**Background**

A robotics research group studies how people pump and steer a skateboard, and wants to replay recorded human motion on a machine. It needs a tethered humanoid robot that rides a skateboard, supplied together with its board. It runs indoors on smooth, dry laboratory floors, in sessions of a few minutes.

**Goals**

- Head, waist, arms and legs move as a person's do, so that recordings transfer joint by joint.
- It rides crouched, with the hip joints no higher than 560 mm above the floor.
- It swings the board at least 120 mm to each side of its centre of mass, once in about 3 m, at up to 1.5 m/s.
- It measures the forces under each foot and its own attitude, and sees depth ahead. The laboratory's optical tracking must be able to follow trunk and feet.
- The hands carry nothing.

**Constraints**

- Standing height 1.3 to 1.7 m.
- Robot and board together at most 50 kg, lifted by two people.
- Supply from the bench through the tether: 24 V, 150 A lasting, 280 A for short peaks.
- Motor power can be cut by hand at the robot and at the operator's desk. Computing and recording stay alive when it is.
- A helper walking behind can steady the robot with both hands.
- A failed joint drive is replaced in the laboratory with hand tools.
- Two robots a year. This is a premium research machine: performance and repair come before cost, but tooling must not dominate.

The maker is a small robotics workshop with welding, woodworking, printing, machining and sheet-metal equipment. Outside suppliers offer castings, mouldings, composites, extrusions, gears, circuit boards, finishing and standard machine parts.

---

## What a crouched slalom asks of the joints

I set thigh and shank at 310 mm each. With the ankle 115 mm above the sole, the robot stands 1,512 mm to the crown. Riding, the hips are at 506 mm and the ankles at 243 mm. With feet 440 mm apart and hips 186 mm apart, hip and ankle are 297 mm apart at the outer end of a swing. The knee then bends 2·acos(297/620) = 123°, so I give it 135°.

The robot takes about 40 kg of the mass budget, so each leg carries 20 × 9.81 = 196 N. Arms are estimated at 4.2 kg each, everything above the waist at 18 kg and the head at 1.1 kg.

| Axis | Lasting load, N m | Drive, rated / peak, N m |
|---|---|---|
| Knee | 196 N × 0.20 m = 39 | 44.7 / 89.4 |
| Hip pitch | 196 × 0.10 = 20 | 44.7 / 89.4 |
| Hip roll | 196 × 0.127 = 25 | 44.7 / 89.4 |
| Ankle pitch | stopped at the end of a swing, 196 × 0.152 = 30 | 44.7 / 89.4 |
| Ankle roll | load at the side edge, 196 × 0.072 = 14 | 44.7 / 89.4 |
| Waist roll, at 25° | 177 × 0.295 × sin 25° = 22 | 44.7 / 89.4 |
| Shoulder, arm level | 41 × 0.27 = 11 | 25.3 / 50.6 |
| Neck pitch | 11 × 0.1 = 1 | 5.1 / 10.2 |

Elbow and arm yaw carry less than the shoulder and use the same drive. Hip yaw and waist yaw turn about nearly upright axes and carry little weight, so they use it too. Pumping has to come out of the margin between lasting and peak torque.

Each leg has six axes, each arm four, waist and neck two each: 24 in all. Every axis gets a bought servo with reducer, encoders and driver inside. Four types cover them all, which keeps spares few.

## Where the layout could have gone another way

| Choice | Taken | Rejected | Why |
|---|---|---|---|
| Knee | one 200 W servo, 0.86 kg | two 100 W servos, 50.6 N m, 1.48 kg | 0.6 kg more per knee, and two drives that must share one load |
| Hip and ankle pitch | folded servo, motor beside the reducer | straight servo, 126 mm long | from the leg's roll axis it would reach 33 + 126 = 159 mm outward; the folded one reaches 88 |
| Hip and waist yaw | crossed roller bearing, 276 N m of tilt | ball bearing that shares tilt with the servo | the next drive can tilt the joint with 89.4 N m |
| Feet | bolted through the deck | standing in trays | see below |

## Keeping side loads out of the servos

Sixteen joints are held at both ends of their axis: by the servo's horn at one, by a ball bearing at the other. On the leg roll joints that bearing sits behind the servo, 133 mm from the horn's face. A 40 N m side moment becomes 40/0.133 = 300 N at that bearing. Its inner ring slides on its stub, so length errors in the fork do not load the balls.

At 89.4 N m the screws on a 34 mm circle see 89.4/0.017 = 5.3 kN. Eight M3 screws clamped at about 2.5 kN hold 8 × 2.5 × 0.15 = 3 kN by friction. Two 4 mm dowels take the rest.

At the three big yaw joints the horn turns the hub through four sliding dowels, so tilt stays in the crossed roller bearing. Shoulder pitch has a thin-section ball bearing that shares tilt with the servo's own, an open risk, taken for the lighter arm. Arm yaw and neck yaw run on the servo's own bearing. What tilt these servos bear has to be asked of their maker and set against the next drive's peak.

## Feet, deck and steering

At the end of a swing the centre of mass lies 140 mm from the deck's middle, but the sole ends 96 mm from it. If the robot stops there, its heels lift. Four M5 bolts per foot hold them: 196 × 0.044/0.160 = 54 N on the heel pair. The price is that legs and deck form a closed loop, in which badly matched joint commands work against each other.

Feet stand at ±220 mm and trucks at ±230 mm, so weight passes almost straight into the trucks. Across the 12 mm plywood deck, a stop at the end of a swing gives 196 × 0.14 = 27 N m, or 27,000/(144 × 12²/6) = 8 MPa over a foot's width, of about 30 that hardwood plywood bears. A 140 mm swing in 3 m has a curvature of 0.14 × (2π/3)² = 0.61 per metre. Trucks raked 50° follow it with 7° of lean. The wheels stand 13 mm outside the deck's edges.

## Two robots a year: no moulds, no patterns

| Pieces | Material | Process, and what it asks |
|---|---|---|
| Fork cheeks, bridges, clamps, foot, waist block, shank frame, pelvis floor, shoulder plates | aluminium 6061-T6 | milled; rounded pocket corners |
| Idler, shoulder and yaw hubs | aluminium 6061-T6 | turned; fits in few settings |
| Pelvis walls, other chest plates, shank and arm plates | aluminium 6061-T6 | laser-cut flat, threads added where needed |
| Thigh front and back, power box | aluminium 5052-H32 | laser-cut and bent; 5052 takes tight bends |
| Chest shell, hoods, hands, cord grips, foot blocks | PA12 | printed; bosses and hollows cost nothing extra |
| Rear rails; pelvis handles | 6061-T6; stainless 304 | sawn bar; bent rod |
| Soles; deck | NBR; plywood | cut sheet; laminated and routed |

Servo cases are structural. Thigh and shank plates screw to them and close the limbs into boxes. Trucks, wheels, bearings, force sensors, camera and computer are bought.

## Power, stopping and moving cables

All servos at their ratings take (11 × 200 + 11 × 100 + 2 × 20)/24 = 139 A, and 278 A at twice that. Two 16 mm² cores lose about 0.3 V per metre of tether at 139 A, which makes 42 W of heat; how warm the sheath gets has to be worked out. A 150 A contactor in the chest feeds seven fused branches in the pelvis.

The logic supply has its own pair in the tether. A button between the rear handles and one at the desk open the robot's contactor and another on the bench, while the computer stays on.

Harnesses cross the joints in outside loops, where they can be seen and changed. Bushes, cord grips and plug retainers take the pull, except at the head, the waist drives, the shoulder pitch drives and the foot sensors, where the leads hang on their plugs until ties or retainers are drawn there.

## Building and opening it

1. Address the servos; fit hubs, horn plates and bearings.
2. Build each leg from hip cross to foot, and each arm.
3. Build the pelvis on its floor and the chest on the waist block.
4. Join the trunk to the pelvis, then hang legs and arms by closing their forks.
5. Lay the harnesses, slide in the power box lid and test both stop channels.
6. Lower the robot on to the board and bolt the feet.

Fork servos come out with hex keys. A hip yaw servo means opening the pelvis and lifting out its bearing.

## Check against the brief

| Target | Verdict |
|---|---|
| Human-like joints | partly met: 24 axes, but no forward bend in the waist, no sideways tilt in the neck and no wrist axis. Either these are added, or the buyer, still to be asked, lets the hips take the trunk's bend and does without the other two; transfer of recordings to be tested |
| Height 1.3 to 1.7 m | met: 1,512 mm |
| At most 50 kg | estimated 44.5 kg, of which servos 19.2 kg; to be weighed |
| Lifting by two people | four pelvis handles; to be tested |
| Hips at or below 560 mm | met: 506 mm throughout the swing |
| 120 mm swing in 3 m | met in geometry: 140 mm; hip pitch reaches about 100° of 110° |
| 1.5 m/s | joint speed met: hip and ankle pitch turn about 35° in 1 s, roughly 60°/s at most, of 180°/s; pumping torque to be tested |
| 24 V, 150 A / 280 A | met by the drives: 139 A / 278 A; the logic pair adds up to 5 A from its own supply; 278 + 5 = 283 A at peak, so the controller caps the drives' total at 275 A, which makes 280 A |
| Two stops, computing and recording alive | stops and computing met by the circuit, to be tested; recording partly missed: camera and inertial unit stay on, but foot sensors and joint encoders lose their supply with the drives. Both need a logic pair in the harnesses, and the servos a separate input for their electronics, which must drop the last command at a stop so that no joint jumps when motor power returns; the load on the 5 A supply and the room in bushes and cord grips have to be worked out |
| Steadying from behind | rails strong enough for half the weight: 49 N per rail × 187 mm / 402 mm³ = 23 MPa; their screwed ends to be tested, and so is the helper's walk, which at the robot's back runs beside the board |
| Foot forces, attitude, depth, tracking | forces met: each foot's sensor takes 2 kN and 100 N m, for 196 N and 30 N m; attitude met by the pelvis's sensor; depth met: travel is 90° to the robot's left, and neck and waist turn the stereo camera up to 70° + 60°; markers on trunk and feet, their visibility past knees and arms to be tested |
| Empty hands | met: passive hands |
| Drive change with hand tools | met; slow at hip and waist yaw, and new dowels are set with retaining compound |
| Two a year, cost | no moulds or patterns; not costed |

Weak spots that stay open:

- No servo has a brake, so a stop lets the robot sink and the helper must be ready. It must ride under a slack sling on an overhead trolley, which catches it before it drops or tips on to anyone. The chest's front and back plates each rise into two ears with a 9 mm eye for the sling's shackles. The board hangs on the feet, so if two eyes take a catch at five times the whole weight, each bears 5 × 44.5 × 9.81/2 = 1.09 kN, or 1,090/(2 × 7 × 4) = 19 MPa in the metal beside its hole; a real catch has to be tested. The 4 mm ears bend easily out of their plane, so a spreader, not in the model yet, must keep the straps upright. Straps and shackles that clear the turning head, whose camera passes only millimetres above the ears at full nod, and the trolley's track have to be worked out. The model that follows has no straps, spreader, trolley, fixed stops, logic pairs or separate servo input yet, and all of these hold up its release.
- Holding a still crouch uses 39 of the knee's 44.7 N m, so its temperature needs watching, first in a trial hold as long as a session.
- There are no hard stops; the controller keeps limbs apart. A faulty or unpowered drive escapes it, so shoulder pitch, arm yaw and elbow need fixed stops that keep the arms off the helper behind; their angles have to be worked out and cost some backward reach.
- The joints have no added seals, which confines the robot to clean floors.

design.py (build123d, millimetres) builds the pieces and their assembly, and ends with product, the parts list, where each made piece names the folder of its shop programs. Its other words: bodies: what moves as one, the first standing still; joins: how the copies of a body hold; joints: a tree, each at 0 in the pose drawn; loops: pins that close a linkage; rolls: how it runs on the floor; cables: drawn only; order: each copy with the way it comes from, and how far; show: about six seconds of the product at work; along: threaded on before the wire is fixed; yearly: how many are made in a year; spec: the ratings, loads, sizes and flows of such a product; drives: what moves each axis; tools: tool points with their payload; balances: it walks, flies, swims or balances. Part 1 of 5:

FILE: design.py
import math
from collections import defaultdict, namedtuple

from build123d import *


# ---- Skeleton: x forward, y to the robot's left, z up. Limbs are given for the left side.
HIP_Y = 93  # hip axes from the middle
LEG = 310  # thigh and shank alike, from axis to axis
BOW = 9  # both beams stand this many degrees forward of the line between their axes
ANKLE_Z = 115  # above the sole
WAIST_Z = 220  # waist roll axis above the hips
SPINE_X = 20  # waist yaw and neck yaw ahead of the hips
SHOULDER_Y, SHOULDER_Z = 140, 202  # shoulder pitch flange, from the waist yaw flange
NECK_Z = 318  # neck pitch axis above the waist yaw flange
ARM_REACH, ARM_OFFSET = 64, 34  # shoulder roll and elbow axes from their bridges

# ---- The riding pose
STANCE, FOOT_X = 440, -12
PELVIS_X, PELVIS_Z, LEAN = 40, 506, 10
CARVE_SWING, CARVE_WAVE, CARVE_RUN = 140, 3000, 5400  # the board swings so far to each side of the centre of mass, once in this length, on a run this long
WAIST_POSE = (0, 0)  # roll, yaw
NECK_POSE = (10, -4)  # yaw, pitch
ARM_POSE = {"right": (-6, 43, 20, 56), "left": (1, 38, 20, 36)}  # shoulder pitch, roll, arm yaw, elbow

# ---- Threads
PITCH = {3: 0.5, 4: 0.7, 5: 0.8, 6: 1.0, 8: 1.25}
CLEAR = {3: 3.4, 4: 4.5, 5: 5.5, 6: 6.6}
SINK = 2.24  # ISO 10642 head, in diameters
TAPPING_PILOT, TAPPING_CLEAR = 3.3, 4.6  # for 4.2 thread-forming screws

# ---- Servos: the horn's face is z = 0 and the case lies below it
Servo = namedtuple("Servo", "side length nose horn proud circle screws pilot row columns corner")
LARGE = Servo(side=54, length=126, nose=34, horn=42, proud=3, circle=34, screws=8, pilot=22, row=18, columns=(40, 58, 76, 94, 112), corner=22)
MEDIUM = LARGE._replace(length=108, columns=LARGE.columns[:4])
SMALL = Servo(side=42, length=84, nose=26, horn=30, proud=6, circle=22, screws=4, pilot=14, row=12, columns=(32, 45, 58, 71), corner=17)
HALF, ROW = LARGE.side / 2, LARGE.row
SERVO_FLANGE, SERVO_CHAMFER, HORN_DEPTH, PILOT_H = 6, 3, 14, 2
SIDE_THREAD, END_THREAD, HORN_THREAD = 7, 9, 10  # depths
SOCKET, SOCKET_BACK = (12, 8, 4), 16  # keyed sockets for power and bus, from the case's rear
REGISTER_D, REGISTER_H, RECESS_H, PILOT_PLAY = 49, 2, 2.2, 0.03  # a case is centred by the register round its horn, an idler hub by a recess
RETAINER, RETAINER_EAR, RETAINER_ROOF, PLUG_BODY, LEAD_SLOT = (22, 14, 14), 3, 3, (14, 10), (12, 7)  # holds a plug in its socket
BELT_SPAN, BELT_NOSE, BELT_CASE, BELT_MOTOR = 120, 41, 14, 64  # the folded servo: motor beside the reducer
BELT_COLUMNS = (-34, -16, 2, 20, 38, 56)
BELT_SOCKETS = (-12, 12)
HORN_FACE = 58  # a fork's horn plate from the crossing of its axes
ROLL_SOCKET, MEDIUM_SOCKET = HORN_FACE - LARGE.length + SOCKET_BACK, MEDIUM.length - SOCKET_BACK  # a leg's from that crossing, a medium servo's from its horn

# ---- Thin-section bearing
THIN_SECTION_BEARING_D = 40  # bore
THIN_SECTION_BEARING_OD = 52  # outer diameter
THIN_SECTION_BEARING_B = 7  # width
THIN_SECTION_BEARING_PITCH = 46.0  # balls' circle
THIN_SECTION_BEARING_BALL = 3.0  # ball diameter, about
THIN_SECTION_BEARING_N = 28  # balls, about
THIN_SECTION_BEARING_LIP = 47.8  # outer ring's inner diameter at the top; wider where angular contact leaves the shoulder off

# ---- Crossed roller bearing, 276 N m of tilting moment
CROSSED_ROLLER_BEARING_D = 40  # bore
CROSSED_ROLLER_BEARING_OD = 65  # outer diameter
CROSSED_ROLLER_BEARING_B = 10  # width
CROSSED_ROLLER_BEARING_PITCH = 52.0  # rollers' circle
CROSSED_ROLLER_BEARING_ROLLER = 3.8  # roller diameter, about

# ---- Stop button, a 22 mm panel device
EMERGENCY_STOP_D = 22  # threaded body in the hole
EMERGENCY_STOP_COLLAR = 29.5  # collar diameter
EMERGENCY_STOP_COLLAR_H = 11  # collar height
EMERGENCY_STOP_HEAD = 40  # mushroom head diameter
EMERGENCY_STOP_HEAD_H = 19  # head height
EMERGENCY_STOP_RISE = 39  # head's top above the panel, without a key
EMERGENCY_STOP_TRAVEL = 5  # travel to the latch
EMERGENCY_STOP_KEY_D = 0  # lock barrel in the head, 0 for twist release
EMERGENCY_STOP_PANEL = 2  # panel thickness that it is drawn for
EMERGENCY_STOP_MAX_PANEL = 5  # thickest panel
EMERGENCY_STOP_NUT = 29  # fixing ring diameter
EMERGENCY_STOP_NUT_H = 6  # fixing ring height
EMERGENCY_STOP_DEEP = 47  # depth behind the panel's front, without solder tabs
EMERGENCY_STOP_BLOCK_W = 10  # width of one contact block
EMERGENCY_STOP_BLOCK_L = 38  # length of the contact blocks
EMERGENCY_STOP_BLOCKS = 2  # contact blocks side by side
EMERGENCY_STOP_SCREW = 5.5  # head of a terminal screw, turned from behind (0: solder tabs)
EMERGENCY_STOP_TERM_W = 0  # solder tab's width (0: screw terminals)
EMERGENCY_STOP_TERM_T = 0  # solder tab's thickness
EMERGENCY_STOP_TERM_L = 0  # solder tab's length

# ---- Power lamp, an 8 mm panel device
PILOT_LAMP_D = 8  # barrel's thread
PILOT_LAMP_HEAD = 10  # bezel diameter
PILOT_LAMP_HEADH = 1.5  # bezel height
PILOT_LAMP_LENS = 5  # lens diameter
PILOT_LAMP_DOME = 1  # lens stands above the bezel by
PILOT_LAMP_BARREL = 18  # barrel length behind the bezel
PILOT_LAMP_AF = 10  # nut across flats
PILOT_LAMP_NUT = 2  # nut thickness
PILOT_LAMP_PANEL = 2  # panel thickness that the nut is drawn for
PILOT_LAMP_WIRE = 1.3  # lead diameter, over the insulation

# ---- Forks, idlers and turntables
PLATE, BEVEL, LEAD_IN = 8, 1.5, 0.5
BRIDGE_T, LUG_H, LUG_L = 12, 20, 14
LUG_SCREWS = [(6, -21), (6, -7), (6, 7), (6, 21), (15, -21), (15, 21)]  # in from the bridge's outer face, across
HIP_REACH, ANKLE_REACH, WAIST_REACH = 100, 70, BELT_SPAN - HALF
HIP_PLATE, RING_D, RING_T, STRIP = 6, 50, 1.5, (2, 20, 50)  # the bright strip under the hip's top screws: from, to, width
DOWEL, DOWEL_TIGHT, DOWEL_SLIP, DOWEL_CORE = (4, 10), 3.99, 4.02, 3.8  # ISO 2338 pins take the peak torque that friction would let slip
DOWEL_IN, DOWEL_ANGLE, LUG_DOWELS = DOWEL[1] / 2, 67.5, [(15, -11), (15, 11)]
Idler = namedtuple("Idler", "name od width sunk window flange servo")  # ball bearing, its seat's depth and window, and the hub's flange
IDLER = Idler("Idler", od=30, width=7, sunk=6.5, window=26, flange=60, servo=LARGE)  # 6903 with C3 clearance
NECK_IDLER = Idler("Neck idler", od=26, width=5, sunk=5, window=23, flange=44, servo=SMALL)  # 6803 with C3 clearance
IDLER_BORE, IDLER_FLANGE, IDLER_GAP, IDLER_SHOULDER, IDLER_WAY = 17, 3, 4, 19.5, 11
SEAT_TIGHT, STUB_PLAY, IDLER_PLAY = 0.012, 0.012, 0.2  # the outer ring is pressed in; the inner one slides on its g6 stub, which keeps the fork's length errors off the balls
BALL_RIDGE = (0.6, 2)  # height, width
COVER_D, COVER_BORE, COVER_CIRCLE = 46, 18, 38  # over the idlers of waist and thighs
HIP_POCKETS, HIP_POCKET, HIP_POCKET_DEPTH = [(x, y) for x in (40, 65) for y in (-12, 12)], (21, 20, 6.5), 4
TABLE_BORE, TABLE_OD, TABLE_W = THIN_SECTION_BEARING_D, THIN_SECTION_BEARING_OD, THIN_SECTION_BEARING_B  # round each shoulder's horn
TABLE_T, TABLE_GAP, TABLE_SHOULDER, TABLE_WAY = 10, 2, 43, 14
TABLE_TIGHT, TABLE_FLOAT = 0.01, 0.4  # a light push in the plate; the hub slides in the inner ring, by so much each way
TABLE_SEAT, TABLE_SUNK = TABLE_OD - TABLE_TIGHT, TABLE_W - TABLE_FLOAT
COUNTERBORE, UNDER_HEAD = 6.5, 3.5  # for the screws in a servo's flange
YAW_W, YAW_SEAT, YAW_SPIGOT = CROSSED_ROLLER_BEARING_B, CROSSED_ROLLER_BEARING_OD + 0.02, CROSSED_ROLLER_BEARING_D - 0.02  # hip and waist yaw: H7 and g6, both rings clamped
YAW_SPACER, YAW_FLOOR, YAW_NIP, YAW_RELIEF = 5, 7, 0.1, (54, 1)  # bridge to bearing, bearing to servo; seat and spigot are short of the rings by the nip
YAW_T = YAW_W + YAW_FLOOR  # the bearing's outer face from the servo's flange
YAW_HORN = YAW_SPACER + YAW_T - LARGE.proud  # the horn from the driven bridge
YAW_SHOULDER, YAW_FLOAT, YAW_RECESS = 47, 0.5, (23, 2.5)  # the hub stands off the horn, which turns it by four sliding dowels and takes no tilt
DOWEL_BED = 4.1  # these dowels take their places from the horn's holes, while their retaining compound sets in the hub
YAW_COLLAR = YAW_FLOOR - LARGE.proud - YAW_FLOAT
YAW_RING_D, YAW_RING_FLATS, YAW_RING_BORE, YAW_RING_T, YAW_RING_HOLE = 84, 72, 56, 3, (30, 21.5)  # clamps the outer ring
CENTRING_GAP, CENTRING_H = 0.3, 5.5  # the ring that puts a leg's roll servo, and the idler hub on it, on the pitch axis
CLAMP_W, CLAMP_WEB, CLAMP_JAW, CLAMP_H, CLAMP_PLAY = 50, 6, 4, 23, 0.1
CROSS = HALF + CLAMP_WEB  # the second horn of a cross from the first servo's axis

# ---- Thigh and shank, along their beams from hip and ankle
KNEE_X, KNEE_Z = -LEG * math.sin(math.radians(BOW)), LEG * math.cos(math.radians(BOW))
KNEE_TILT = 27  # the thigh's crease
KNEE_HORN_Y = 91
MOTOR_IN, MOTOR_OUT = CROSS - BELT_MOTOR, CROSS + BELT_NOSE
MOTOR_NEAR, MOTOR_FAR = BELT_SPAN - HALF, BELT_SPAN + HALF
MOTOR_YS = [CROSS - z for z in BELT_COLUMNS]
KNEE_YS = [KNEE_HORN_Y - z for z in LARGE.columns]
THIGH_OUT = KNEE_HORN_Y - LARGE.nose
FACE_T, BACK_T, SIDE_T, BEND_R = 3, 2, 6, 3
THIGH_SIDES = (MOTOR_IN + SIDE_T / 2, THIGH_OUT - SIDE_T / 2)
SIDE_SCREW_Z, SIDE_SCREW_UP = -160, 45  # the upper one from the hip, the lower one from the knee
POCKET_Y, POCKET_W, POCKET_TOP, POCKET_FLOOR, POCKET_END, POCKET_WALL = 13, 42, -199, 8, 70, 6
POCKET_SCREWS = [(15, -202), (13, -224)]
BUSH_HOLE, BUSH_SQUARE, BUSH_BORE, BUSH_HEAD, GROMMET_LIP = 16, 20, 8, 5, 2  # split bushes grip each lead where it enters a link
HIP_WAY, KNEE_WAY, ANKLE_WAY = (1, -184), (-13, -164), (6, 48)  # in the thigh's back, and from the knee in its side
THIGH_WINDOW, KNEE_WINDOW, SHANK_WINDOW = (14, 48, -190, -152, 6), (-20, 14, 36, 72, 6), (4, 54, 153, 200, 6)  # in the backs, for fingers to reach the plugs
SHANK_TOP, SHANK_STEP, SHANK_WAIST, SHANK_WALL, SHANK_ROOF, SHANK_BOSS = 245, 205, 188, 8, 12, 22
SHANK_BOLTS = [(x, z) for x in (-18, 18) for z in (213, 237)]
SHANK_DOWELS = [(0, 213), (0, 237)]
SHANK_SCREWS = [(y, z) for y in (-14, 75) for z in (213, 225, 237)] + [(70, 160)]
SHANK_WAY_Z, SHANK_WAY_XS = 182, (-11, 11)
SCOOP = (48, 76, 24)  # from, to, depth

# ---- Foot
FOOT_L, FOOT_W, FOOT_CORNER, FOOT_H, FOOT_RIM_H, FOOT_BASE = 216, 144, 18, 30, 10, 5
FOOT_RIM, FOOT_RIB, FOOT_RIBS, FOOT_BOSS, FOOT_FILLET, SOLE_T = 4, 5, (0, 90, 33, -33), 88, 4.5, 3
SENSOR_D, SENSOR_H, SENSOR_CIRCLE, SENSOR_SOCKET, SENSOR_SOCKET_Z = 75, 24, 56, 6, 15.5
SENSOR_SEAT = ANKLE_Z - ANKLE_REACH - SENSOR_H - SOLE_T
FOOT_BOLTS = [(x, y) for x in (-52, 52) for y in (-54, 54)]
TOE_MARKERS, SIDE_MARKER = [(84, -25), (84, 25)], (22, 56)

# ---- Pelvis, from the middle between the hips
PELVIS_HALF, PELVIS_WALL, PELVIS_TOP, LID_T = 122, 6, 245, 3
PELVIS_FACE = HALF + PELVIS_WALL
BAY_Z, BAY_HALF, BAY_TOP, BAY_FRONT = HIP_REACH + YAW_SPACER + YAW_T, 60, 191, 90
FLOOR_Z = BAY_Z - TABLE_T
YAW_HORN_Z = HIP_REACH + YAW_HORN
WALL_X = HALF + PELVIS_WALL / 2
FLOOR_SCREW_YS = [k * HIP_Y + i * YAW_RING_HOLE[1] for k in (-1, 1) for i in (-1, 1)]  # through the bearings' clamp rings
TOP_SCREW_Y, TOP_HALF = 86, 103
WALL_SCREWS = [(k * HIP_Y + y, YAW_HORN_Z + z) for k in (-1, 1) for y in (-ROW, ROW) for z in MEDIUM.columns[0:3:2]]
NOSE_X, NOSE_H, NOSE_TIP, NOSE_ROOT, NOSE_FOOT, NOSE_WALL, NOSE_R = 100, 50, 34, 41, 58, 8, 6.5
NOSE_SCREWS = [(y, z) for y in (-52, 52) for z in (-16, 0, 16)]
HANDLE_D, HANDLE_Y, HANDLE_Z, HANDLE_SPAN, HANDLE_OUT, HANDLE_R = 10, 95, 180, 92, 38, 15
CAP_WALL, CAP_IN, CAP_LOW, CAP_R = 2.5, 104, 203, 12
PELVIS_MARKERS = [(-68, 205), (68, 205), (-76, 233), (76, 233)]
IMU, IMU_HOLES = (11, 36, 24), 30
BOX_T, BOX_R, BOX_HALF, BOX_BACK, BOX_FRONT = 2, 2, 58, -24, 100
BOARD_T, POST_LOW, POST_HIGH, POST_STUD, POST_THREAD, POST_AF = 1.6, 6, 55, 6, 5, 5.5
POWER_BOARD, POWER_X = (112, 104), 34
POWER_POSTS = [(x, y) for x in (-14, 60, 82) for y in (-47.5, 47.5)]
REAR_POSTS, LID_POSTS = POWER_POSTS[:2], POWER_POSTS[2:]
POWER_Z = BAY_Z + BOX_T + POST_LOW
LID_Z = POWER_Z + BOARD_T + POST_HIGH
LID_BACK, LID_MARKERS = 16, [(-34, 138), (34, 138)]  # the harnesses rise behind the lid
LIGHT, LIGHT_Z, LIGHT_WAY = (4, 96, 14), 172, 10
LAMP_AT, LAMP_HOLE, LAMP_LEADS = (48, -BOX_HALF, 172), 8.4, 15
BRANCHES = {"right hip": -40, "right knee": -29.5, "right arm": -10.5, "trunk": 0, "left arm": 10.5, "left knee": 29.5, "left hip": 40}  # the harness plugs across the power board
PAIR_X, BRANCH_X, FUSE_X, FEED_X, FEED_Y = -15, 2, 28, 50, 20  # bus plugs, power plugs, fuses, and the feed's two terminals
BUS_AT, SHUNT_AT, LIGHT_AT, LAMP_PLUG_AT = (-8, -20), (84, 36), (85, 8), (85, -8)
XT60, XT30, XH, PH = (10, 28), (10, 20), (7, 12), (4.5, 12)  # above the board: a socket's rim, and the end of its plug
LUG_Z, FUSE_PEG = 11, 2.4  # ring lugs above the board; pegs of the fuse holders
SHUNT_X, SHUNT_H, DRIVER_WAY = 8, 28, 10
FEED_D = 7  # the drive rail's thin-wall 16 mm2 cores (ISO 6722), two of which lie in the tether's sheath
HARNESSES = {"right hip": (-51, 8), "right knee": (-41.5, 8), "plus": (-25, FEED_D), "bus": (-17, 5), "right arm": (-9, 7), "trunk": (0, 7),
             "left arm": (9, 7), "inertial": (17, 4), "minus": (25, FEED_D), "left knee": (41.5, 8), "left hip": (51, 8)}  # place in the cord grips, diameter
COMB_T, COMB_H, COMB_BAR, COMB_HALF, COMB_MOUNT, COMB_SQUEEZE = 15, 19, 6, 82, 76, 1
COMB_SCREWS = (-62, -33.5, 33.5, 62)
PELVIS_COMB_Z, CHEST_COMB_Z = 188, 139  # under the bars
WAIST_TAIL, WAIST_COLUMNS = 106, BELT_COLUMNS[2:5]

# ---- Chest, from the waist yaw flange
BLOCK_BOSS, BLOCK_STEP, BLOCK_TOP, BLOCK_BACK, BLOCK_FRONT, BLOCK_HALF, BLOCK_CORNER = 84, 22, 56, 43, 58, 44, 12
BLOCK_POCKET, BLOCK_POCKET_R = 60, 6.5
BLOCK_PINS, PIN_D, PIN_L = [(51, -30), (51, 30)], 8, 15  # under its front corners
BLOCK_SCREWS = [(x, y) for x in (-20, 20) for y in (-36.5, 36.5)]
CHEST_HALF, CHEST_T, CHEST_FLOOR_T, CHEST_LOW_HALF, CHEST_FLANK, CHEST_TOP = 46, 4, 8, 74, 140, 268
CHEST_FACE, CHEST_SIDE, CHEST_FLOOR = CHEST_HALF + CHEST_T, SHOULDER_Y - TABLE_GAP, BLOCK_TOP + CHEST_FLOOR_T
CHEST_SCREW_Y, CHEST_SCREW_ZS, CHEST_FLOOR_YS, CHEST_TOP_X = CHEST_SIDE - TABLE_T / 2, (150, 204, 258), (-42, 0, 42), 28
RAIL_D, RAIL_Y, RAIL_LOW, RAIL_HIGH, RAIL_END, RAIL_THREAD, EAR = 16, 120, 160, 281, -201, 15, 13
LIFT_Z, LIFT_D, LIFT_TOP = 301, 9, 313  # eyes for the sling's shackles, in the ears above the upper rails
GRIP_OUT, GRIP_W, GRIP_BAR, GRIP_SEAT, WASHER_T = 40, 24, 16, 8, 1.6
TETHER_D, TETHER_X, TETHER_DROP, TETHER_GRIP = 16, -146, 27, 16
CHEST_MARKERS, STALK_L, STALK_AF = [(y, z) for y in (-122, 122) for z in (162, 264)], 25, 7
SHELL_T, SHELL_BACK, SHELL_CORNER, SHELL_FULL, SHELL_FLAT = 2.5, 50, 66, 1.2, 0.97
SHELL_ROWS = [(52, 86, 107), (89, 94, 112), (126, 98, 114), (163, 99, 115), (200, 96, 115), (237, 86, 114), (274, 62, 108)]  # height, front, half width
SHELL_FLANK, SHELL_SHOULDER, SHELL_COLLAR = (128, 170), (110, 268, 16), (54, 282, 3)  # its outline from the front: half width, height, radius
SHELL_SWEEP = (72, 150)  # its edge sweeps so far forward, from this height down
SHELL_POSTS = [(k * y, z) for k in (-1, 1) for y, z in ((79, 106), (66, 240))]
WAIST_WINDOW, FRONT_WINDOW = (-56, 56, 74, 117, 8), (-56, 56, 74, 108, 8)  # cable ways
NECK_WINDOW, BACK_WINDOW = (-34, 30, 62, 108, 8), (68, 108, 176, 224, 8)
BUS_BOARD, BUS_Z, BUS_HOLES = (70, 110), 150, (60, 100)
BOARD_USB, BOARD_BUS = (0, -53), (0, 53)
BUS_POSTS = [(k * BUS_HOLES[1] / 2, BUS_Z + i * BUS_HOLES[0] / 2) for i in (-1, 1) for k in (-1, 1)]
COMPUTER, COMPUTER_Z, VESA = (37, 112, 117), 206, 75
COMPUTER_PORTS = (-28, -14, 0, 14, 28)  # up its right side
COMPUTER_SCREWS = [(k * VESA / 2, COMPUTER_Z + i * VESA / 2) for i in (-1, 1) for k in (-1, 1)]
UNIT, UNIT_Y, UNIT_HOLES, UNIT_EAR, CONVERTER_H = (58, 30), 58, 70, 3, 36
CONTACTOR_Y, CONTACTOR_D, CONTACTOR_H, CONTACTOR_STUDS = -53, 40, 58, 18
PRECHARGE, PRECHARGE_HOLES, PRECHARGE_AT = (44, 26, 16), 54, (-100, 136)
STOP_Z, STOP_HOLE, STOP_WAY = (RAIL_LOW + RAIL_HIGH) / 2, 22.4, (98, 248)  # between the rear handles, open to a palm
STOP_PLATE_T, STOP_PLATE_D, STOP_PLATE_ARM = 4, 60, 18
GLAND_AT, GLAND_HOLE, GLAND_H, GLAND_THREAD = (-104, 248), 25.4, 30, 14  # M25

# ---- Neck and head, from the neck pitch axis
NECK_HALF, NECK_T, NECK_BASE_T = 44, 7, 8
NECK_REACH = NECK_Z - CHEST_TOP - SMALL.proud
NECK_SCREWS = [(NECK_BASE_T / 2, y) for y in (-13, 0, 13)]
HEAD_SCREWS = [(x, z - NECK_HALF) for x in (-SMALL.row, SMALL.row) for z in SMALL.columns[0:3:2]]
CAMERA, CAMERA_X, CAMERA_Z, CAMERA_EYES, CAMERA_HOLES = (33, 175, 30), 42, 57, 120, 36
HEAD_HALF, HEAD_SHELF, HEAD_TOP, CHIN = 26, 7, 68, (52, -4)
CAP_RADIUS, CAP_T, CAP_X, CAP_Z, CAP_TILT, BRIM, BRIM_ARCH, CAP_POST = 76, 2.5, 28, 70, 30, 36, 130, 16
CAP_ARCH, CAP_STRAP = (24, 20), 9  # the opening above the strap: half width, height
HEAD_NOSE, CAMERA_DISH = (13, 17, 8), (70, 1.5)  # half width, height, and stand-out in front of the camera; width and depth
CAP_ROOT, CAP_KEY = 12, (4, 1.5)  # the post below the rim, and the key that stops the cap from turning

# ---- Arm
UPPER_ARM = CROSS + MEDIUM.length + ARM_REACH
ARM_BACK = HORN_FACE - MEDIUM.length - IDLER_GAP
HOOD_TOP, HOOD_BROW, HOOD_T = 72, 40, 3
DRUM_R, DRUM_T, DRUM_SKIRT, DRUM_ENDS = 42, 2.5, 30, (-47, 47)
DRUM_NOTCH = (-23, 13)  # for the plug and its leads: front edge, top
COLLAR_D, COLLAR_TOP, COLLAR_END, GUSSET_W, GUSSET_OUT = 80, 38, 62, 48, 58
ARM_FACE_T, ARM_FACE_TOP, ARM_FACE_END, ARM_SLOT = 2, 64, 140, (22, 10)
ARM_ROLL_SOCKET, ARM_SOCKET = HORN_FACE - MEDIUM_SOCKET, -CROSS - MEDIUM_SOCKET
FOREARM, FOREARM_W, FOREARM_TOP, WRIST_WALL, WRIST_FLOOR = 125, 48, 12, 6, 8
WRIST_SCREWS = [(y, z) for y in (-21, 21) for z in (-72, -108)] + [(0, WRIST_FLOOR / 2 - FOREARM)]
HAND_SCREW_X = 10
PALM = [(0, 0, 21, 19), (20, 0, 20, 17), (40, 1, 26, 19), (60, 2, 33, 19), (80, 1, 36, 17), (100, 1, 38, 15), (120, 1, 37, 13)]  # down, forward, half width, half thickness
FINGERS = [(26, 25, 196, 8.5), (9, 8, 206, 8.5), (-8, -9, 198, 8), (-24, -26, 174, 7.5)]  # root and tip forward, length from the wrist, radius
KNUCKLE, CURL = 100, 12
THUMB = [(8, -3, 36, 11), (24, -8, 60, 14), (36, -14, 84, 12), (43, -20, 108, 10), (45, -24, 132, 9)]  # forward, across, down, radius
MARKER_D, MARKER_STALK = 19, 6

# ---- Skateboard
WHEEL_D, WHEEL_W, TRACK, WHEELBASE = 70, 50, 316, 460
TRUCK_H, RAKE, TRUCK_RING, TRUCK_PIVOT, TRUCK_PLATE, TRUCK_PLATE_Y = 56, 50, 24, 46, (64, 94, 5), 5
TRUCK_BOLTS = [(x, TRUCK_PLATE_Y + y) for x in (-20.65, 20.65) for y in (-27, 27)]  # the usual 41.3 x 54 pattern
KINGPIN_D, BUSHING_D, BUSHING_H, RING_WEB, STEER = 9.5, 24, 11, 5, 15
AXLE_D, WHEEL_BEARING_OD, WHEEL_BEARING_W, WHEEL_SPACER, WHEEL_INSET, WHEEL_TIGHT = 8, 22, 7, 10, 8, 0.02  # ball bearing 608
HUB_X = TRACK / 2 - WHEEL_W / 2 + WHEEL_INSET
DECK_W, DECK_T, DECK_TAIL, DECK_NOSE, DECK_TAPER, DECK_TIP, KICK_Y, KICK, KICK_R = 240, 12, -345, 435, 335, 42, 330, 12, 150
DECK_Z = WHEEL_D / 2 + TRUCK_H
RISER_H, RISER_RIM, RISER_WALL, RISER_PLAY, RISER_ROOF = 25, 8, 4.5, 1, 5  # tray and hollow
RISER_FLARE = (3, 5)  # the rim leads the sole in from so far aside, over this height
RISER_SCREWS = [(x, y) for x in (-84, 84) for y in (-36, 36)]
DECK_WASHER_T = 1
SOLE_Z = DECK_Z + DECK_T + RISER_H
SLEEVE, SLEEVE_AT, SLEEVE_LEAN = (24, 90), (-250, -230, 605), 27  # over a splice in the hanging tether
PLUG_D, PLUG_L, PLUG_AT = 44, 100, (-1100, -360)  # the tether's end

O, X, Y, Z = Vector(0, 0, 0), Vector(1, 0, 0), Vector(0, 1, 0), Vector(0, 0, 1)
UP = (Align.CENTER, Align.CENTER, Align.MIN)
DOWN = (Align.CENTER, Align.CENTER, Align.MAX)


# ================================================================ Sketches and features that many pieces share

def polar(r, degrees):
    return r * math.cos(math.radians(degrees)), r * math.sin(math.radians(degrees))


def square(half, z=0):
    return [(x, y, z) for x in (-half, half) for y in (-half, half)]


def horn_circle(servo=LARGE, z=0):
    return [(*polar(servo.circle / 2, 360 * k / servo.screws), z) for k in range(servo.screws)]


def horn_dowels(z=0):
    return [(*polar(LARGE.circle / 2, k * DOWEL_ANGLE), z) for k in (-1, 1)]


def yaw_dowels(z=0):
    return [(k * x, k * y, z) for k in (-1, 1) for x, y, _ in horn_dowels()]


def ring_holes(z=0, across=True):
    """Four of a clamp ring's holes: those near its flats across x, or the other four."""
    x, y = YAW_RING_HOLE if across else YAW_RING_HOLE[::-1]
    return [(i * x, k * y, z) for i in (-1, 1) for k in (-1, 1)]


def cover_circle(z=0):
    return horn_circle(LARGE._replace(circle=COVER_CIRCLE), z)


def outline(*corners):
    """A polygon; a third number rounds its corner."""
    points = [c[:2] for c in corners]
    clockwise = sum((b[0] - a[0]) * (b[1] + a[1]) for a, b in zip(points, points[1:] + points[:1])) > 0
    with BuildSketch() as shape:
        Polygon(*(points[::-1] if clockwise else points), align=None)
        for x, y, r in (c for c in corners if len(c) == 3):
            fillet(shape.vertices().sort_by_distance((x, y, 0))[0], r)
    return shape.sketch


def both_sides(*corners, across=1):
    """The outline of these corners and their mirror images in the coordinate named."""
    return outline(*corners, *[tuple(-v if i == across else v for i, v in enumerate(c)) for c in reversed(corners)])


def window(u0, u1, v0, v1, r):
    return outline((u0, v0, r), (u1, v0, r), (u1, v1, r), (u0, v1, r))


def octagon(length, width, corner, r):
    return both_sides((length / 2, width / 2 - corner, r), (length / 2 - corner, width / 2, r), (corner - length / 2, width / 2, r), (-length / 2, width / 2 - corner, r))


def tongue(r, *corners):
    """Round about the origin, with tangents to the first and the last corner."""
    first, last = (polar(r, math.degrees(math.atan2(y, x) + k * math.acos(r / math.hypot(x, y)))) for (x, y), k in ((corners[0], -1), (corners[-1], 1)))
    with BuildSketch() as shape:
        with BuildLine():
            Polyline(first, *corners, last)
            TangentArc(last, first, tangent=Vector(last) - Vector(corners[-1]))
        make_face()
    return shape.sketch


def folded(line, t, r):
    """The section of a sheet whose middle runs along line, bent with the inner radius r."""
    ways = [(Vector(b) - Vector(a)).normalized() for a, b in zip(line, line[1:])]
    faces = []
    for side in (1, -1):
        corners = []
        for point, a, b in zip(line, ways[:1] + ways, ways + ways[-1:]):
            p, turn = Vector(point) + Z.cross(a + b) * (side * t / 2 / (1 + a.dot(b))), a.cross(b).Z * side
            corners.append((p.X, p.Y) if abs(turn) < 1e-6 else (p.X, p.Y, r if turn > 0 else r + t))
        faces += corners[::side]
    return outline(*faces)


def along_x(sketch, x0, x1, mode=Mode.ADD):
    """Extrudes a sketch in (y, z)."""
    extrude(Plane.YZ.offset(x0) * sketch, x1 - x0, dir=X, mode=mode)


def along_y(sketch, y0, y1, mode=Mode.ADD):
    """Extrudes a sketch in (x, z)."""
    extrude(Plane.XZ.offset(-y0) * sketch, y1 - y0, dir=Y, mode=mode)


def along_z(sketch, z0, z1, mode=Mode.ADD):
    extrude(Plane.XY.offset(z0) * sketch, z1 - z0, dir=Z, mode=mode)


def turned(*corners, mode=Mode.ADD):
    """Revolves an outline in (radius, z)."""
    revolve(Plane.XZ * outline(*corners), Axis.Z, mode=mode)


def block(x0, x1, y0, y1, z0, z1, mode=Mode.ADD):
    with Locations(((x0 + x1) / 2, (y0 + y1) / 2, (z0 + z1) / 2)):
        Box(abs(x1 - x0), abs(y1 - y0), abs(z1 - z0), mode=mode)


def on_face(spots, out):
    return Locations(*[Plane(origin=spot, z_dir=out) for spot in spots])


def boss(spots, out, d, height):
    with on_face(spots, out):
        Cylinder(d / 2, height, align=UP)


def bore(spots, out, d, depth):
    """Holes into the face that looks toward out."""
    with on_face(spots, out):
        Cylinder(d / 2, depth, align=DOWN, mode=Mode.SUBTRACT)


def flare(spots, out, d, wide):
    """A 90 degree countersink or lead-in."""
    with on_face(spots, out):
        Cone(d / 2, wide / 2, (wide - d) / 2, align=DOWN, mode=Mode.SUBTRACT)


def countersunk(spots, out, m, depth):
    bore(spots, out, CLEAR[m], depth)
    flare(spots, out, CLEAR[m], SINK * m + 0.1)


def tapped(spots, out, m, depth):
    """Blind threads, with the core hole three pitches deeper."""
    bore(spots, out, m, depth)
    bore(spots, out, m - PITCH[m], depth + 3 * PITCH[m])


def dowel_seat(spots, out):
    """Reamed tight, with the core hole deeper."""
    bore(spots, out, DOWEL_TIGHT, DOWEL_IN + 0.5)
    bore(spots, out, DOWEL_CORE, DOWEL_IN + 2.5)


def seat(spots, out, d, depth):
    bore(spots, out, d, depth)
    flare(spots, out, d, d + 2 * LEAD_IN)


def horn_holes(spot, out, across, depth, servo=LARGE, sunk=False, pinned=False):
    """A horn's screw circle, the H7 hole for its pilot, and the holes for its dowels."""
    face = Plane(origin=spot, x_dir=across, z_dir=out)
    spots = [face.from_local_coords(p) for p in horn_circle(servo)]
    if pinned:
        bore([face.from_local_coords(p) for p in horn_dowels()], out, DOWEL_SLIP, depth)
    countersunk(spots, out, 3, depth) if sunk else bore(spots, out, CLEAR[3], depth)
    bore([spot], out, servo.pilot, depth)
    flare([Vector(spot) - out * depth], -out, servo.pilot, servo.pilot + 2 * LEAD_IN)


def spots_on(spot, out, points):
    return [Plane(origin=spot, x_dir=X, z_dir=out).from_local_coords(p) for p in points]


def flange_holes(spot, out, t):
    """Counterbored, for the screws that draw a servo's flange against the far face."""
    spots = spots_on(spot, out, square(LARGE.corner))
    bore(spots, out, CLEAR[3], t)
    bore(spots, out, COUNTERBORE, t - UNDER_HEAD)


def register_hole(spot, out, t):
    bore([spot], out, REGISTER_D, t)
    flare([Vector(spot) - out * t], -out, REGISTER_D, REGISTER_D + 2 * LEAD_IN)


def turntable_seat(spot, out):
    """The thin-section bearing's seat in an outer face, in line with the hole for the servo's register."""
    register_hole(spot, out, TABLE_T)
    seat([spot], out, TABLE_SEAT, TABLE_SUNK)


def yaw_seat(spot, out):
    """The same for a crossed roller bearing, with a relief under its inner ring."""
    register_hole(spot, out, YAW_T - YAW_NIP)
    bore([spot], out, YAW_RELIEF[0], YAW_W - YAW_NIP + YAW_RELIEF[1])
    seat([spot], out, YAW_SEAT, YAW_W - YAW_NIP)


def yaw_ring_shape():
    with BuildSketch() as shape:
        Circle(YAW_RING_D / 2)
        Rectangle(YAW_RING_FLATS, YAW_RING_FLATS, mode=Mode.INTERSECT)
    return shape.sketch


def mirrored(part):
    with BuildPart() as other:
        add(part)
        mirror(about=Plane.XZ, mode=Mode.REPLACE)
    return other.part


# ================================================================ Forks, crosses and hubs

def idler_seat(idler):
    bore([O], -Z, idler.window, PLATE)
    seat([O], -Z, idler.od - SEAT_TIGHT, idler.sunk)


def fork_plate(shape, holes, m, idler, servo=LARGE, t=PLATE, dowels=(), covered=False):
    """One cheek of a fork: the axis is z, its inner face z = 0, its bridge toward +x."""
    with BuildPart() as plate:
        along_z(shape, 0, t)
        chamfer(plate.edges().group_by(Axis.Z)[-1], BEVEL)
        bore([(x, y, t) for x, y in holes], Z, CLEAR[m], t)
        if idler:
            idler_seat(IDLER if servo is LARGE else NECK_IDLER)
            if covered:
                bore(cover_circle(t), Z, 3, t)
        else:
            horn_holes((0, 0, t), Z, X, t, servo, pinned=bool(dowels))
            if dowels:
                bore([(x, y, t) for x, y in dowels], Z, DOWEL_SLIP, t)
    return plate.part


def lug_holes(reach, offset=0, screws=LUG_SCREWS):
    return [(reach - back, offset + y) for back, y in screws]


def cranked(reach, offset, half, flat):
    """A cheek whose bridge stands off to one side."""
    corners = [(reach, abs(offset) - half), (reach, abs(offset) + half), (reach - flat, abs(offset) + half)]
    return tongue(HALF, *(corners if offset > 0 else [(x, -y) for x, y in reversed(corners)]))


def straight_plate(reach, idler, t=PLATE, covered=False):
    return fork_plate(tongue(HALF, (reach, -HALF), (reach, HALF)), lug_holes(reach), 3, idler, t=t, dowels=lug_holes(reach, screws=LUG_DOWELS), covered=covered)


def make_hip_horn_plate():
    return straight_plate(HIP_REACH, idler=False, t=HIP_PLATE)


def make_hip_idler_plate():
    """Four pockets in its inner face leave a cross of ribs."""
    with BuildPart() as plate:
        add(straight_plate(HIP_REACH, idler=True))
        with BuildSketch():
            with Locations(*HIP_POCKETS):
                RectangleRounded(*HIP_POCKET)
        extrude(amount=HIP_POCKET_DEPTH, mode=Mode.SUBTRACT)
    return plate.part


def make_ankle_horn_plate():
    return straight_plate(ANKLE_REACH, idler=False)


def make_ankle_idler_plate():
    return straight_plate(ANKLE_REACH, idler=True)


def make_waist_idler_plate():
    return straight_plate(WAIST_REACH, idler=True, covered=True)


def arm_plate(offset, idler):
    return fork_plate(cranked(ARM_REACH, offset, HALF, LUG_H), lug_holes(ARM_REACH, offset), 3, idler)


def make_left_arm_horn_plate():
    return arm_plate(-ARM_OFFSET, idler=False)


def make_right_arm_horn_plate():
    return mirrored(make_left_arm_horn_plate())


def make_left_arm_idler_plate():
    return arm_plate(ARM_OFFSET, idler=True)


def make_right_arm_idler_plate():
    return mirrored(make_left_arm_idler_plate())


def knee_plate(offset, idler):
    shape = cranked(KNEE_Z - SHANK_STEP, offset, HALF + FACE_T, SHANK_TOP - SHANK_STEP)
    return fork_plate(shape, [(KNEE_Z - z, offset + x) for x, z in SHANK_BOLTS], 4, idler, dowels=[(KNEE_Z - z, offset + x) for x, z in SHANK_DOWELS])


def make_left_knee_horn_plate():
    return knee_plate(KNEE_X, idler=False)


def make_right_knee_horn_plate():
    return mirrored(make_left_knee_horn_plate())


def make_left_knee_idler_plate():
    return knee_plate(-KNEE_X, idler=True)


def make_right_knee_idler_plate():
    return mirrored(make_left_knee_idler_plate())


def neck_plate(idler):
    half = SMALL.side / 2
    holes = lug_holes(NECK_REACH, screws=NECK_SCREWS)
    return fork_plate(tongue(half, (NECK_REACH + BEVEL, -half), (NECK_REACH + BEVEL, half)), holes, 3, idler, SMALL, NECK_T)


def make_neck_horn_plate():
    return neck_plate(idler=False)


def make_neck_idler_plate():
    return neck_plate(idler=True)


def bridge_body(x0, x1, ends):
    """A fork's bridge: the outer face is z = 0, with a tapped lug at the ends named."""
    block(x0, x1, -HALF, HALF, -BRIDGE_T, 0)
    for k in ends:
        x = x1 if k > 0 else x0
        block(x, x - k * LUG_L, -HALF, HALF, -LUG_H, 0)
        tapped([(x, y, -back) for back, y in LUG_SCREWS], X * k, 3, HORN_THREAD)


def make_leg_bridge():
    with BuildPart() as bridge:
        bridge_body(HORN_FACE - LARGE.length - IDLER_GAP, HORN_FACE, (-1, 1))
        dowel_seat([(HORN_FACE, y, -back) for back, y in LUG_DOWELS], X)
        horn_holes((0, 0, -BRIDGE_T), -Z, X, BRIDGE_T)
    return bridge.part


def make_arm_bridge():
    with BuildPart() as bridge:
        bridge_body(ARM_BACK, HORN_FACE, (-1, 1))
        horn_holes((0, 0, -BRIDGE_T), -Z, X, BRIDGE_T)
        bore(square(ROW), Z, CLEAR[3], BRIDGE_T)
        for k in (-1, 1):  # for the shoulder hood
            tapped([(HOOD_X + x, k * HALF, -BRIDGE_T / 2) for x in HOOD_SCREWS], Y * k, 3, SIDE_THREAD)
    return bridge.part


def make_waist_bridge():
    with BuildPart() as bridge:
        bridge_body(-WAIST_TAIL, NOSE_X + IDLER_GAP, (1,))
        horn_holes((SPINE_X, 0, -BRIDGE_T), -Z, X, BRIDGE_T)
        bore([(z - NOSE_X, y, 0) for z in WAIST_COLUMNS for y in (-ROW, ROW)], Z, CLEAR[3], BRIDGE_T)
    return bridge.part


def make_neck_bridge():
    with BuildPart() as bridge:
        block(-NECK_HALF, NECK_HALF, -SMALL.side / 2, SMALL.side / 2, -NECK_BASE_T, 0)
        horn_holes((0, 0, -NECK_BASE_T), -Z, X, NECK_BASE_T, SMALL, sunk=True)
        for k in (-1, 1):
            tapped([(k * NECK_HALF, y, -back) for back, y in NECK_SCREWS], X * k, 3, HORN_THREAD)
    return bridge.part


def make_cross_clamp():
    """Sits on one servo's horn, and takes the next servo across it between its jaws."""
    inside = HALF + CLAMP_PLAY / 2
    with BuildPart() as clamp:
        block(-CLAMP_W / 2, CLAMP_W / 2, -inside - CLAMP_JAW, inside + CLAMP_JAW, 0, CLAMP_H)
        block(-CLAMP_W / 2, CLAMP_W / 2, -inside, inside, CLAMP_WEB, CLAMP_H, Mode.SUBTRACT)
        horn_holes((0, 0, CLAMP_WEB), Z, X, CLAMP_WEB, sunk=True, pinned=True)
        for k in (-1, 1):
            bore([(x, k * (inside + CLAMP_JAW), CROSS - ROW) for x in (-ROW, 0, ROW)], Y * k, CLEAR[3], CLAMP_JAW)
    return clamp.part


def make_horn_ring():
    with BuildPart() as ring:
        Cylinder(RING_D / 2, RING_T, align=UP)
        bore([(0, 0, RING_T)], Z, LARGE.pilot, RING_T)
        bore(horn_circle(z=RING_T), Z, CLEAR[3], RING_T)
    return ring.part


def make_screw_strip():
    with BuildPart() as strip:
        along_z(window(HIP_REACH - STRIP[1], HIP_REACH - STRIP[0], -STRIP[2] / 2, STRIP[2] / 2, 2), 0, RING_T)
        bore([(x, y, RING_T) for x, y in lug_holes(HIP_REACH)], Z, CLEAR[3], RING_T)
    return strip.part


def make_idler_cover():
    with BuildPart() as cover:
        Cylinder(COVER_D / 2, RING_T, align=UP)
        bore([(0, 0, RING_T)], Z, COVER_BORE, RING_T)
        bore(cover_circle(RING_T), Z, CLEAR[3], RING_T)
    return cover.part


def pilot_profile(rim, servo=LARGE):
    """From a hub's rim to the end of the pilot behind it."""
    pilot = (servo.pilot - PILOT_PLAY) / 2
    return [(rim, 0), (pilot, 0), (pilot, LEAD_IN - PILOT_H), (pilot - LEAD_IN, -PILOT_H)]


def idler_profiles(idler):
    """From the flange's rim to the stub's end, and to the end of the pilot that centres it on the servo."""
    rim, stub, end = idler.flange / 2, (IDLER_BORE - STUB_PLAY) / 2, IDLER_GAP + idler.sunk
    shoulder = end - idler.width - IDLER_PLAY
    return ([(rim, IDLER_FLANGE), (IDLER_SHOULDER / 2, IDLER_FLANGE), (IDLER_SHOULDER / 2, shoulder), (stub, shoulder), (stub, end - LEAD_IN), (stub - LEAD_IN, end)],
            pilot_profile(rim, idler.servo))


def hub_body(front, back, way):
    turned((way / 2, back[-1][1]), *back[::-1], *front, (way / 2, front[-1][1]))


def idler_hub(idler):
    with BuildPart() as hub:
        hub_body(*idler_profiles(idler), IDLER_WAY)
        countersunk(square(idler.servo.row, IDLER_FLANGE), Z, 3, IDLER_FLANGE)
    return hub.part


def make_idler_hub():
    return idler_hub(IDLER)


def make_neck_idler_hub():
    return idler_hub(NECK_IDLER)


def centring_profiles():
    r, end = (LARGE.pilot - PILOT_PLAY) / 2, CENTRING_H - LEAD_IN
    return [(r, end - LEAD_IN), (r - LEAD_IN, end)], [(r, 0), (r - LEAD_IN, -LEAD_IN)]


def make_centring_ring():
    with BuildPart() as ring:
        hub_body(*centring_profiles(), TABLE_WAY)
    return ring.part


def turntable_profiles():
    """The spigot for the bearing, toward the horn, and the pilot for the driven bridge, each from the shoulder to its end."""
    rim, spigot, shoulder, top = TABLE_SHOULDER / 2, (TABLE_BORE - STUB_PLAY) / 2, TABLE_GAP - 2 * TABLE_FLOAT, TABLE_GAP + TABLE_W
    return [(rim, shoulder), (spigot, shoulder), (spigot, top - LEAD_IN), (spigot - LEAD_IN, top)], pilot_profile(rim)


def make_turntable_hub():
    top = TABLE_GAP + TABLE_W
    with BuildPart() as hub:
        hub_body(*turntable_profiles(), TABLE_WAY)
        bore([(0, 0, top)], Z, LARGE.pilot, PILOT_H + 1)
        bore(horn_circle(z=top), Z, CLEAR[3], top)
    return hub.part


YAW_FACE = YAW_COLLAR + YAW_W - YAW_NIP


def yaw_profile():
    """From the collar behind the inner ring, along the spigot, to the pilot for spacer and bridge."""
    spigot, pilot, top = YAW_SPIGOT / 2, (LARGE.pilot - PILOT_PLAY) / 2, YAW_COLLAR + YAW_W + YAW_SPACER + PILOT_H
    return [(YAW_SHOULDER / 2, YAW_COLLAR), (spigot, YAW_COLLAR), (spigot, YAW_FACE - LEAD_IN), (spigot - LEAD_IN, YAW_FACE), (pilot, YAW_FACE), (pilot, top - LEAD_IN), (pilot - LEAD_IN, top)]


def make_yaw_hub():
    """z = 0 looks at the horn."""
    with BuildPart() as hub:
        hub_body(yaw_profile(), [(YAW_SHOULDER / 2, 0)], TABLE_WAY)
        bore([O], -Z, *YAW_RECESS)
        bore(horn_circle(z=YAW_FACE), Z, 3, YAW_FACE)
        bore(yaw_dowels(), -Z, DOWEL_BED, DOWEL_IN)
    return hub.part


def make_yaw_spacer():
    """The bridge's screws draw it against the inner ring."""
    with BuildPart() as spacer:
        Cylinder(YAW_SHOULDER / 2, YAW_SPACER, align=UP)
        bore([(0, 0, YAW_SPACER)], Z, LARGE.pilot + 0.4, YAW_SPACER)
        bore(horn_circle(z=YAW_SPACER), Z, CLEAR[3], YAW_SPACER)
    return spacer.part


def make_yaw_clamp_ring():
    with BuildPart() as ring:
        along_z(yaw_ring_shape(), 0, YAW_RING_T)
        bore([(0, 0, YAW_RING_T)], Z, YAW_RING_BORE, YAW_RING_T)
        countersunk(ring_holes(YAW_RING_T) + ring_holes(YAW_RING_T, across=False), Z, 3, YAW_RING_T)
    return ring.part


RETAINER_SCREWS = [(x, SOCKET_BACK - LARGE.length + LARGE.columns[-1], RETAINER_EAR) for x in (-ROW, ROW)]


def make_plug_retainer():
    """Stands over a socket, open toward the servo's nose, which is -y: a pull on the leads bears on its roof and not on the contacts."""
    wide, long, high = RETAINER
    y = RETAINER_SCREWS[0][1]
    with BuildPart() as retainer:
        along_z(window(-wide / 2, wide / 2, -long / 2, long / 2, 2), 0, high)
        along_z(window(-ROW - 5, ROW + 5, y - 5, y + 5, 3), 0, RETAINER_EAR)
        block(-PLUG_BODY[0] / 2, PLUG_BODY[0] / 2, -long, PLUG_BODY[1] / 2, 0, high - RETAINER_ROOF, Mode.SUBTRACT)
        along_z(window(-LEAD_SLOT[0] / 2, LEAD_SLOT[0] / 2, -long, LEAD_SLOT[1] / 2, 3), 0, high, Mode.SUBTRACT)
        bore(RETAINER_SCREWS, Z, CLEAR[3], RETAINER_EAR)
    return retainer.part


# ================================================================ Thigh, shank and foot

KNEE_OUT = Vector(math.cos(math.radians(KNEE_TILT)), 0, -math.sin(math.radians(KNEE_TILT)))  # square to the thigh's lower faces
KNEE_UP = KNEE_OUT.cross(Y)


def by_knee(x, up, y=None):
    """A place on the thigh, measured from the knee along its servo's faces: (x, z), or with y a point."""
    p = Vector(KNEE_X, 0, -KNEE_Z) + KNEE_OUT * x + KNEE_UP * up
    return (p.X, p.Z) if y is None else p + Y * y


def crease(x):
    return x, -KNEE_Z + ((x - KNEE_X) * KNEE_OUT.X - x) / KNEE_UP.X


def thigh_line(x):
    return [(x, -MOTOR_NEAR), crease(x), by_knee(x, -HALF)]


THIGH_FRONT_LINE, THIGH_BACK_LINE = thigh_line(HALF + FACE_T / 2), thigh_line(-HALF - BACK_T / 2)


def thigh_screws(x, motor_ys, knee_ys):
    """On the face at x: screws into the hip servo's motor, into the knee servo, and into the side plates' upper and lower ends."""
    return ([(x, y, -BELT_SPAN + z) for y in motor_ys for z in (-ROW, ROW)], [by_knee(x, up, y) for y in knee_ys for up in (-ROW, ROW)],
            [(x, y, SIDE_SCREW_Z) for y in THIGH_SIDES], [by_knee(x, SIDE_SCREW_UP, y) for y in THIGH_SIDES])


THIGH_FRONT_SCREWS = thigh_screws(HALF + FACE_T, MOTOR_YS, KNEE_YS[:2] + KNEE_YS[3:])
THIGH_BACK_SCREWS = thigh_screws(-HALF - BACK_T, MOTOR_YS[1:], KNEE_YS)  # ten at each end grip twice the knee's peak torque


def make_left_thigh_front():
    motor, knee, upper, lower = THIGH_FRONT_SCREWS
    top, inner, step = -MOTOR_NEAR - SERVO_CHAMFER, MOTOR_IN - PLATE, -MOTOR_FAR - 8
    with BuildPart() as plate:
        along_y(folded(THIGH_FRONT_LINE, FACE_T, BEND_R), inner, MOTOR_OUT)
        along_x(outline((inner, top, 3), (MOTOR_OUT, top, 3), (MOTOR_OUT, -MOTOR_FAR, 3), (THIGH_OUT, step, 3), (THIGH_OUT, -2 * LEG),
                        (MOTOR_IN, -2 * LEG), (MOTOR_IN, step, 3), (inner, -MOTOR_FAR, 3)), -LEG, LEG, Mode.INTERSECT)
        along_y(outline((HALF - 5, POCKET_TOP), (2 * HALF, POCKET_TOP), by_knee(2 * HALF, POCKET_END), by_knee(HALF - 5, POCKET_END)),
                POCKET_Y - POCKET_W / 2, POCKET_Y + POCKET_W / 2, Mode.SUBTRACT)
        bore(motor, X, CLEAR[3], FACE_T)
        bore(knee, KNEE_OUT, CLEAR[3], FACE_T)
        countersunk(upper, X, 3, FACE_T)
        countersunk(lower, KNEE_OUT, 3, FACE_T)
    return plate.part


def make_right_thigh_front():
    return mirrored(make_left_thigh_front())

def make_left_thigh_back():
    motor, knee, upper, lower = THIGH_BACK_SCREWS
    with BuildPart() as plate:
        along_y(folded(THIGH_BACK_LINE, BACK_T, BEND_R), MOTOR_IN, THIGH_OUT)
        bore(motor + upper, -X, CLEAR[3], BACK_T)
        bore(knee + lower, -KNEE_OUT, CLEAR[3], BACK_T)
        bore([(-HALF - BACK_T, *way) for way in (HIP_WAY, KNEE_WAY)], -X, BUSH_HOLE, BACK_T)
        along_x(window(*THIGH_WINDOW), -HALF - BACK_T, -HALF, Mode.SUBTRACT)
        extrude(Plane(by_knee(-HALF, 0, 0), x_dir=Y, z_dir=KNEE_OUT) * window(*KNEE_WINDOW), BACK_T, dir=-KNEE_OUT, mode=Mode.SUBTRACT)
    return plate.part


def make_right_thigh_back():
    return mirrored(make_left_thigh_back())


def square_way(grow):
    half = BUSH_SQUARE / 2 + grow
    return window(-half, half, -half, half, 3 + grow)


def make_thigh_side():
    half = SIDE_T / 2
    with BuildPart() as plate:
        along_y(outline((HALF, -MOTOR_FAR - 1), (*crease(HALF), 8), by_knee(HALF, HALF + 4), by_knee(-HALF, HALF + 4), (*crease(-HALF), 3), (-HALF, -MOTOR_FAR - 1)), -half, half)
        extrude(Plane(by_knee(*ANKLE_WAY, -half), x_dir=KNEE_OUT, z_dir=Y) * square_way(0), SIDE_T, dir=Y, mode=Mode.SUBTRACT)
        bore([(x, half, z) for x, z in POCKET_SCREWS], Y, TAPPING_CLEAR, SIDE_T)
        for k in (-1, 1):
            tapped([(k * HALF, 0, SIDE_SCREW_Z)], X * k, 3, SIDE_THREAD)
            tapped([by_knee(k * HALF, SIDE_SCREW_UP, 0)], KNEE_OUT * k, 3, SIDE_THREAD)
    return plate.part


def make_thigh_pocket():
    """Lines the notch in the thigh's front, and spaces its side plates."""
    half, back, top = (THIGH_OUT - MOTOR_IN) / 2 - SIDE_T, POCKET_FLOOR - POCKET_WALL, POCKET_TOP + POCKET_WALL
    with BuildPart() as pocket:
        along_y(outline((HALF, top), (*crease(HALF), 8), by_knee(HALF, POCKET_END - POCKET_WALL), (back, by_knee(HALF, POCKET_END - POCKET_WALL)[1]), (back, top)), -half, half)
        block(POCKET_FLOOR, 2 * HALF, -POCKET_W / 2, POCKET_W / 2, POCKET_TOP, -LEG, Mode.SUBTRACT)
        for k in (-1, 1):
            bore([(x, k * half, z) for x, z in POCKET_SCREWS], Y * k, TAPPING_PILOT, 14)
    return pocket.part


def motor_end_holes():
    return [(BELT_SPAN + x, y) for x, y, _ in square(ROW)]


def make_thigh_idler_plate():
    return fork_plate(tongue(HALF, (MOTOR_FAR, -HALF), (MOTOR_FAR, HALF)), motor_end_holes(), 3, idler=True, covered=True)


def make_left_shank_idler_plate():
    """The shank's whole inner side; the scoop in its front clears the ankle's fork."""
    with BuildPart() as plate:
        along_z(tongue(HALF, (SHANK_TOP, -HALF), (SHANK_TOP, HALF)), 0, PLATE)
        along_z(outline((SCOOP[0] - HALF, -HALF - 6), (SCOOP[0], SCOOP[2] - HALF, 8), (SCOOP[1], SCOOP[2] - HALF, 8), (SCOOP[1] + 8, -HALF - 6)), 0, PLATE, Mode.SUBTRACT)
        idler_seat(IDLER)
        bore([(x, y, 0) for x, y in motor_end_holes()], -Z, CLEAR[3], PLATE)
        bore([(z, x, 0) for x, z in SHANK_BOLTS], -Z, CLEAR[4], PLATE)
        bore([(SHANK_WAY_Z, x, 0) for x in SHANK_WAY_XS], -Z, BUSH_HOLE, PLATE)
    return plate.part


def make_right_shank_idler_plate():
    return mirrored(make_left_shank_idler_plate())


def make_shank_frame():
    """The shank's top and outer side, which carry the knee's fork."""
    wall, roof, lug = MOTOR_OUT - SHANK_WALL, SHANK_TOP - SHANK_ROOF, MOTOR_IN + SHANK_BOSS
    with BuildPart() as frame:
        along_x(outline((MOTOR_IN, SHANK_TOP), (KNEE_HORN_Y, SHANK_TOP), (KNEE_HORN_Y, SHANK_STEP), (MOTOR_OUT, SHANK_WAIST, 10), (MOTOR_OUT, MOTOR_FAR + 2),
                        (wall, MOTOR_FAR + 2), (wall, roof, 10), (lug, roof, 10), (lug, SHANK_STEP), (MOTOR_IN, SHANK_STEP)), -HALF, HALF)
        for k, y in ((-1, MOTOR_IN), (1, KNEE_HORN_Y)):
            tapped([(x, y, z) for x, z in SHANK_BOLTS], Y * k, 4, 10)
            tapped([(k * HALF, y, z) for y, z in SHANK_SCREWS], X * k, 3, SIDE_THREAD)
        dowel_seat([(x, KNEE_HORN_Y, z) for x, z in SHANK_DOWELS], Y)
    return frame.part


SHANK_FACE_SCREWS = [(y, BELT_SPAN + z) for y in MOTOR_YS for z in (-ROW, ROW)] + SHANK_SCREWS


def make_shank_face():
    """Its x is the leg's y."""
    inner = MOTOR_IN - PLATE
    with BuildPart() as plate:
        along_y(outline((inner, MOTOR_NEAR, 3), (MOTOR_OUT, MOTOR_NEAR, 3), (MOTOR_OUT, SHANK_WAIST, 10), (KNEE_HORN_Y, SHANK_STEP), (KNEE_HORN_Y, SHANK_TOP, 1), (inner, SHANK_TOP, 1)), -FACE_T / 2, FACE_T / 2)
        bore([(y, FACE_T / 2, z) for y, z in SHANK_FACE_SCREWS], Y, CLEAR[3], FACE_T)
    return plate.part


def make_shank_back():
    with BuildPart() as plate:
        add(make_shank_face())
        along_y(window(*SHANK_WINDOW), -FACE_T / 2, FACE_T / 2, Mode.SUBTRACT)
    return plate.part


SENSOR_SCREWS = [polar(SENSOR_CIRCLE / 2, 45 + 90 * k) for k in range(4)]
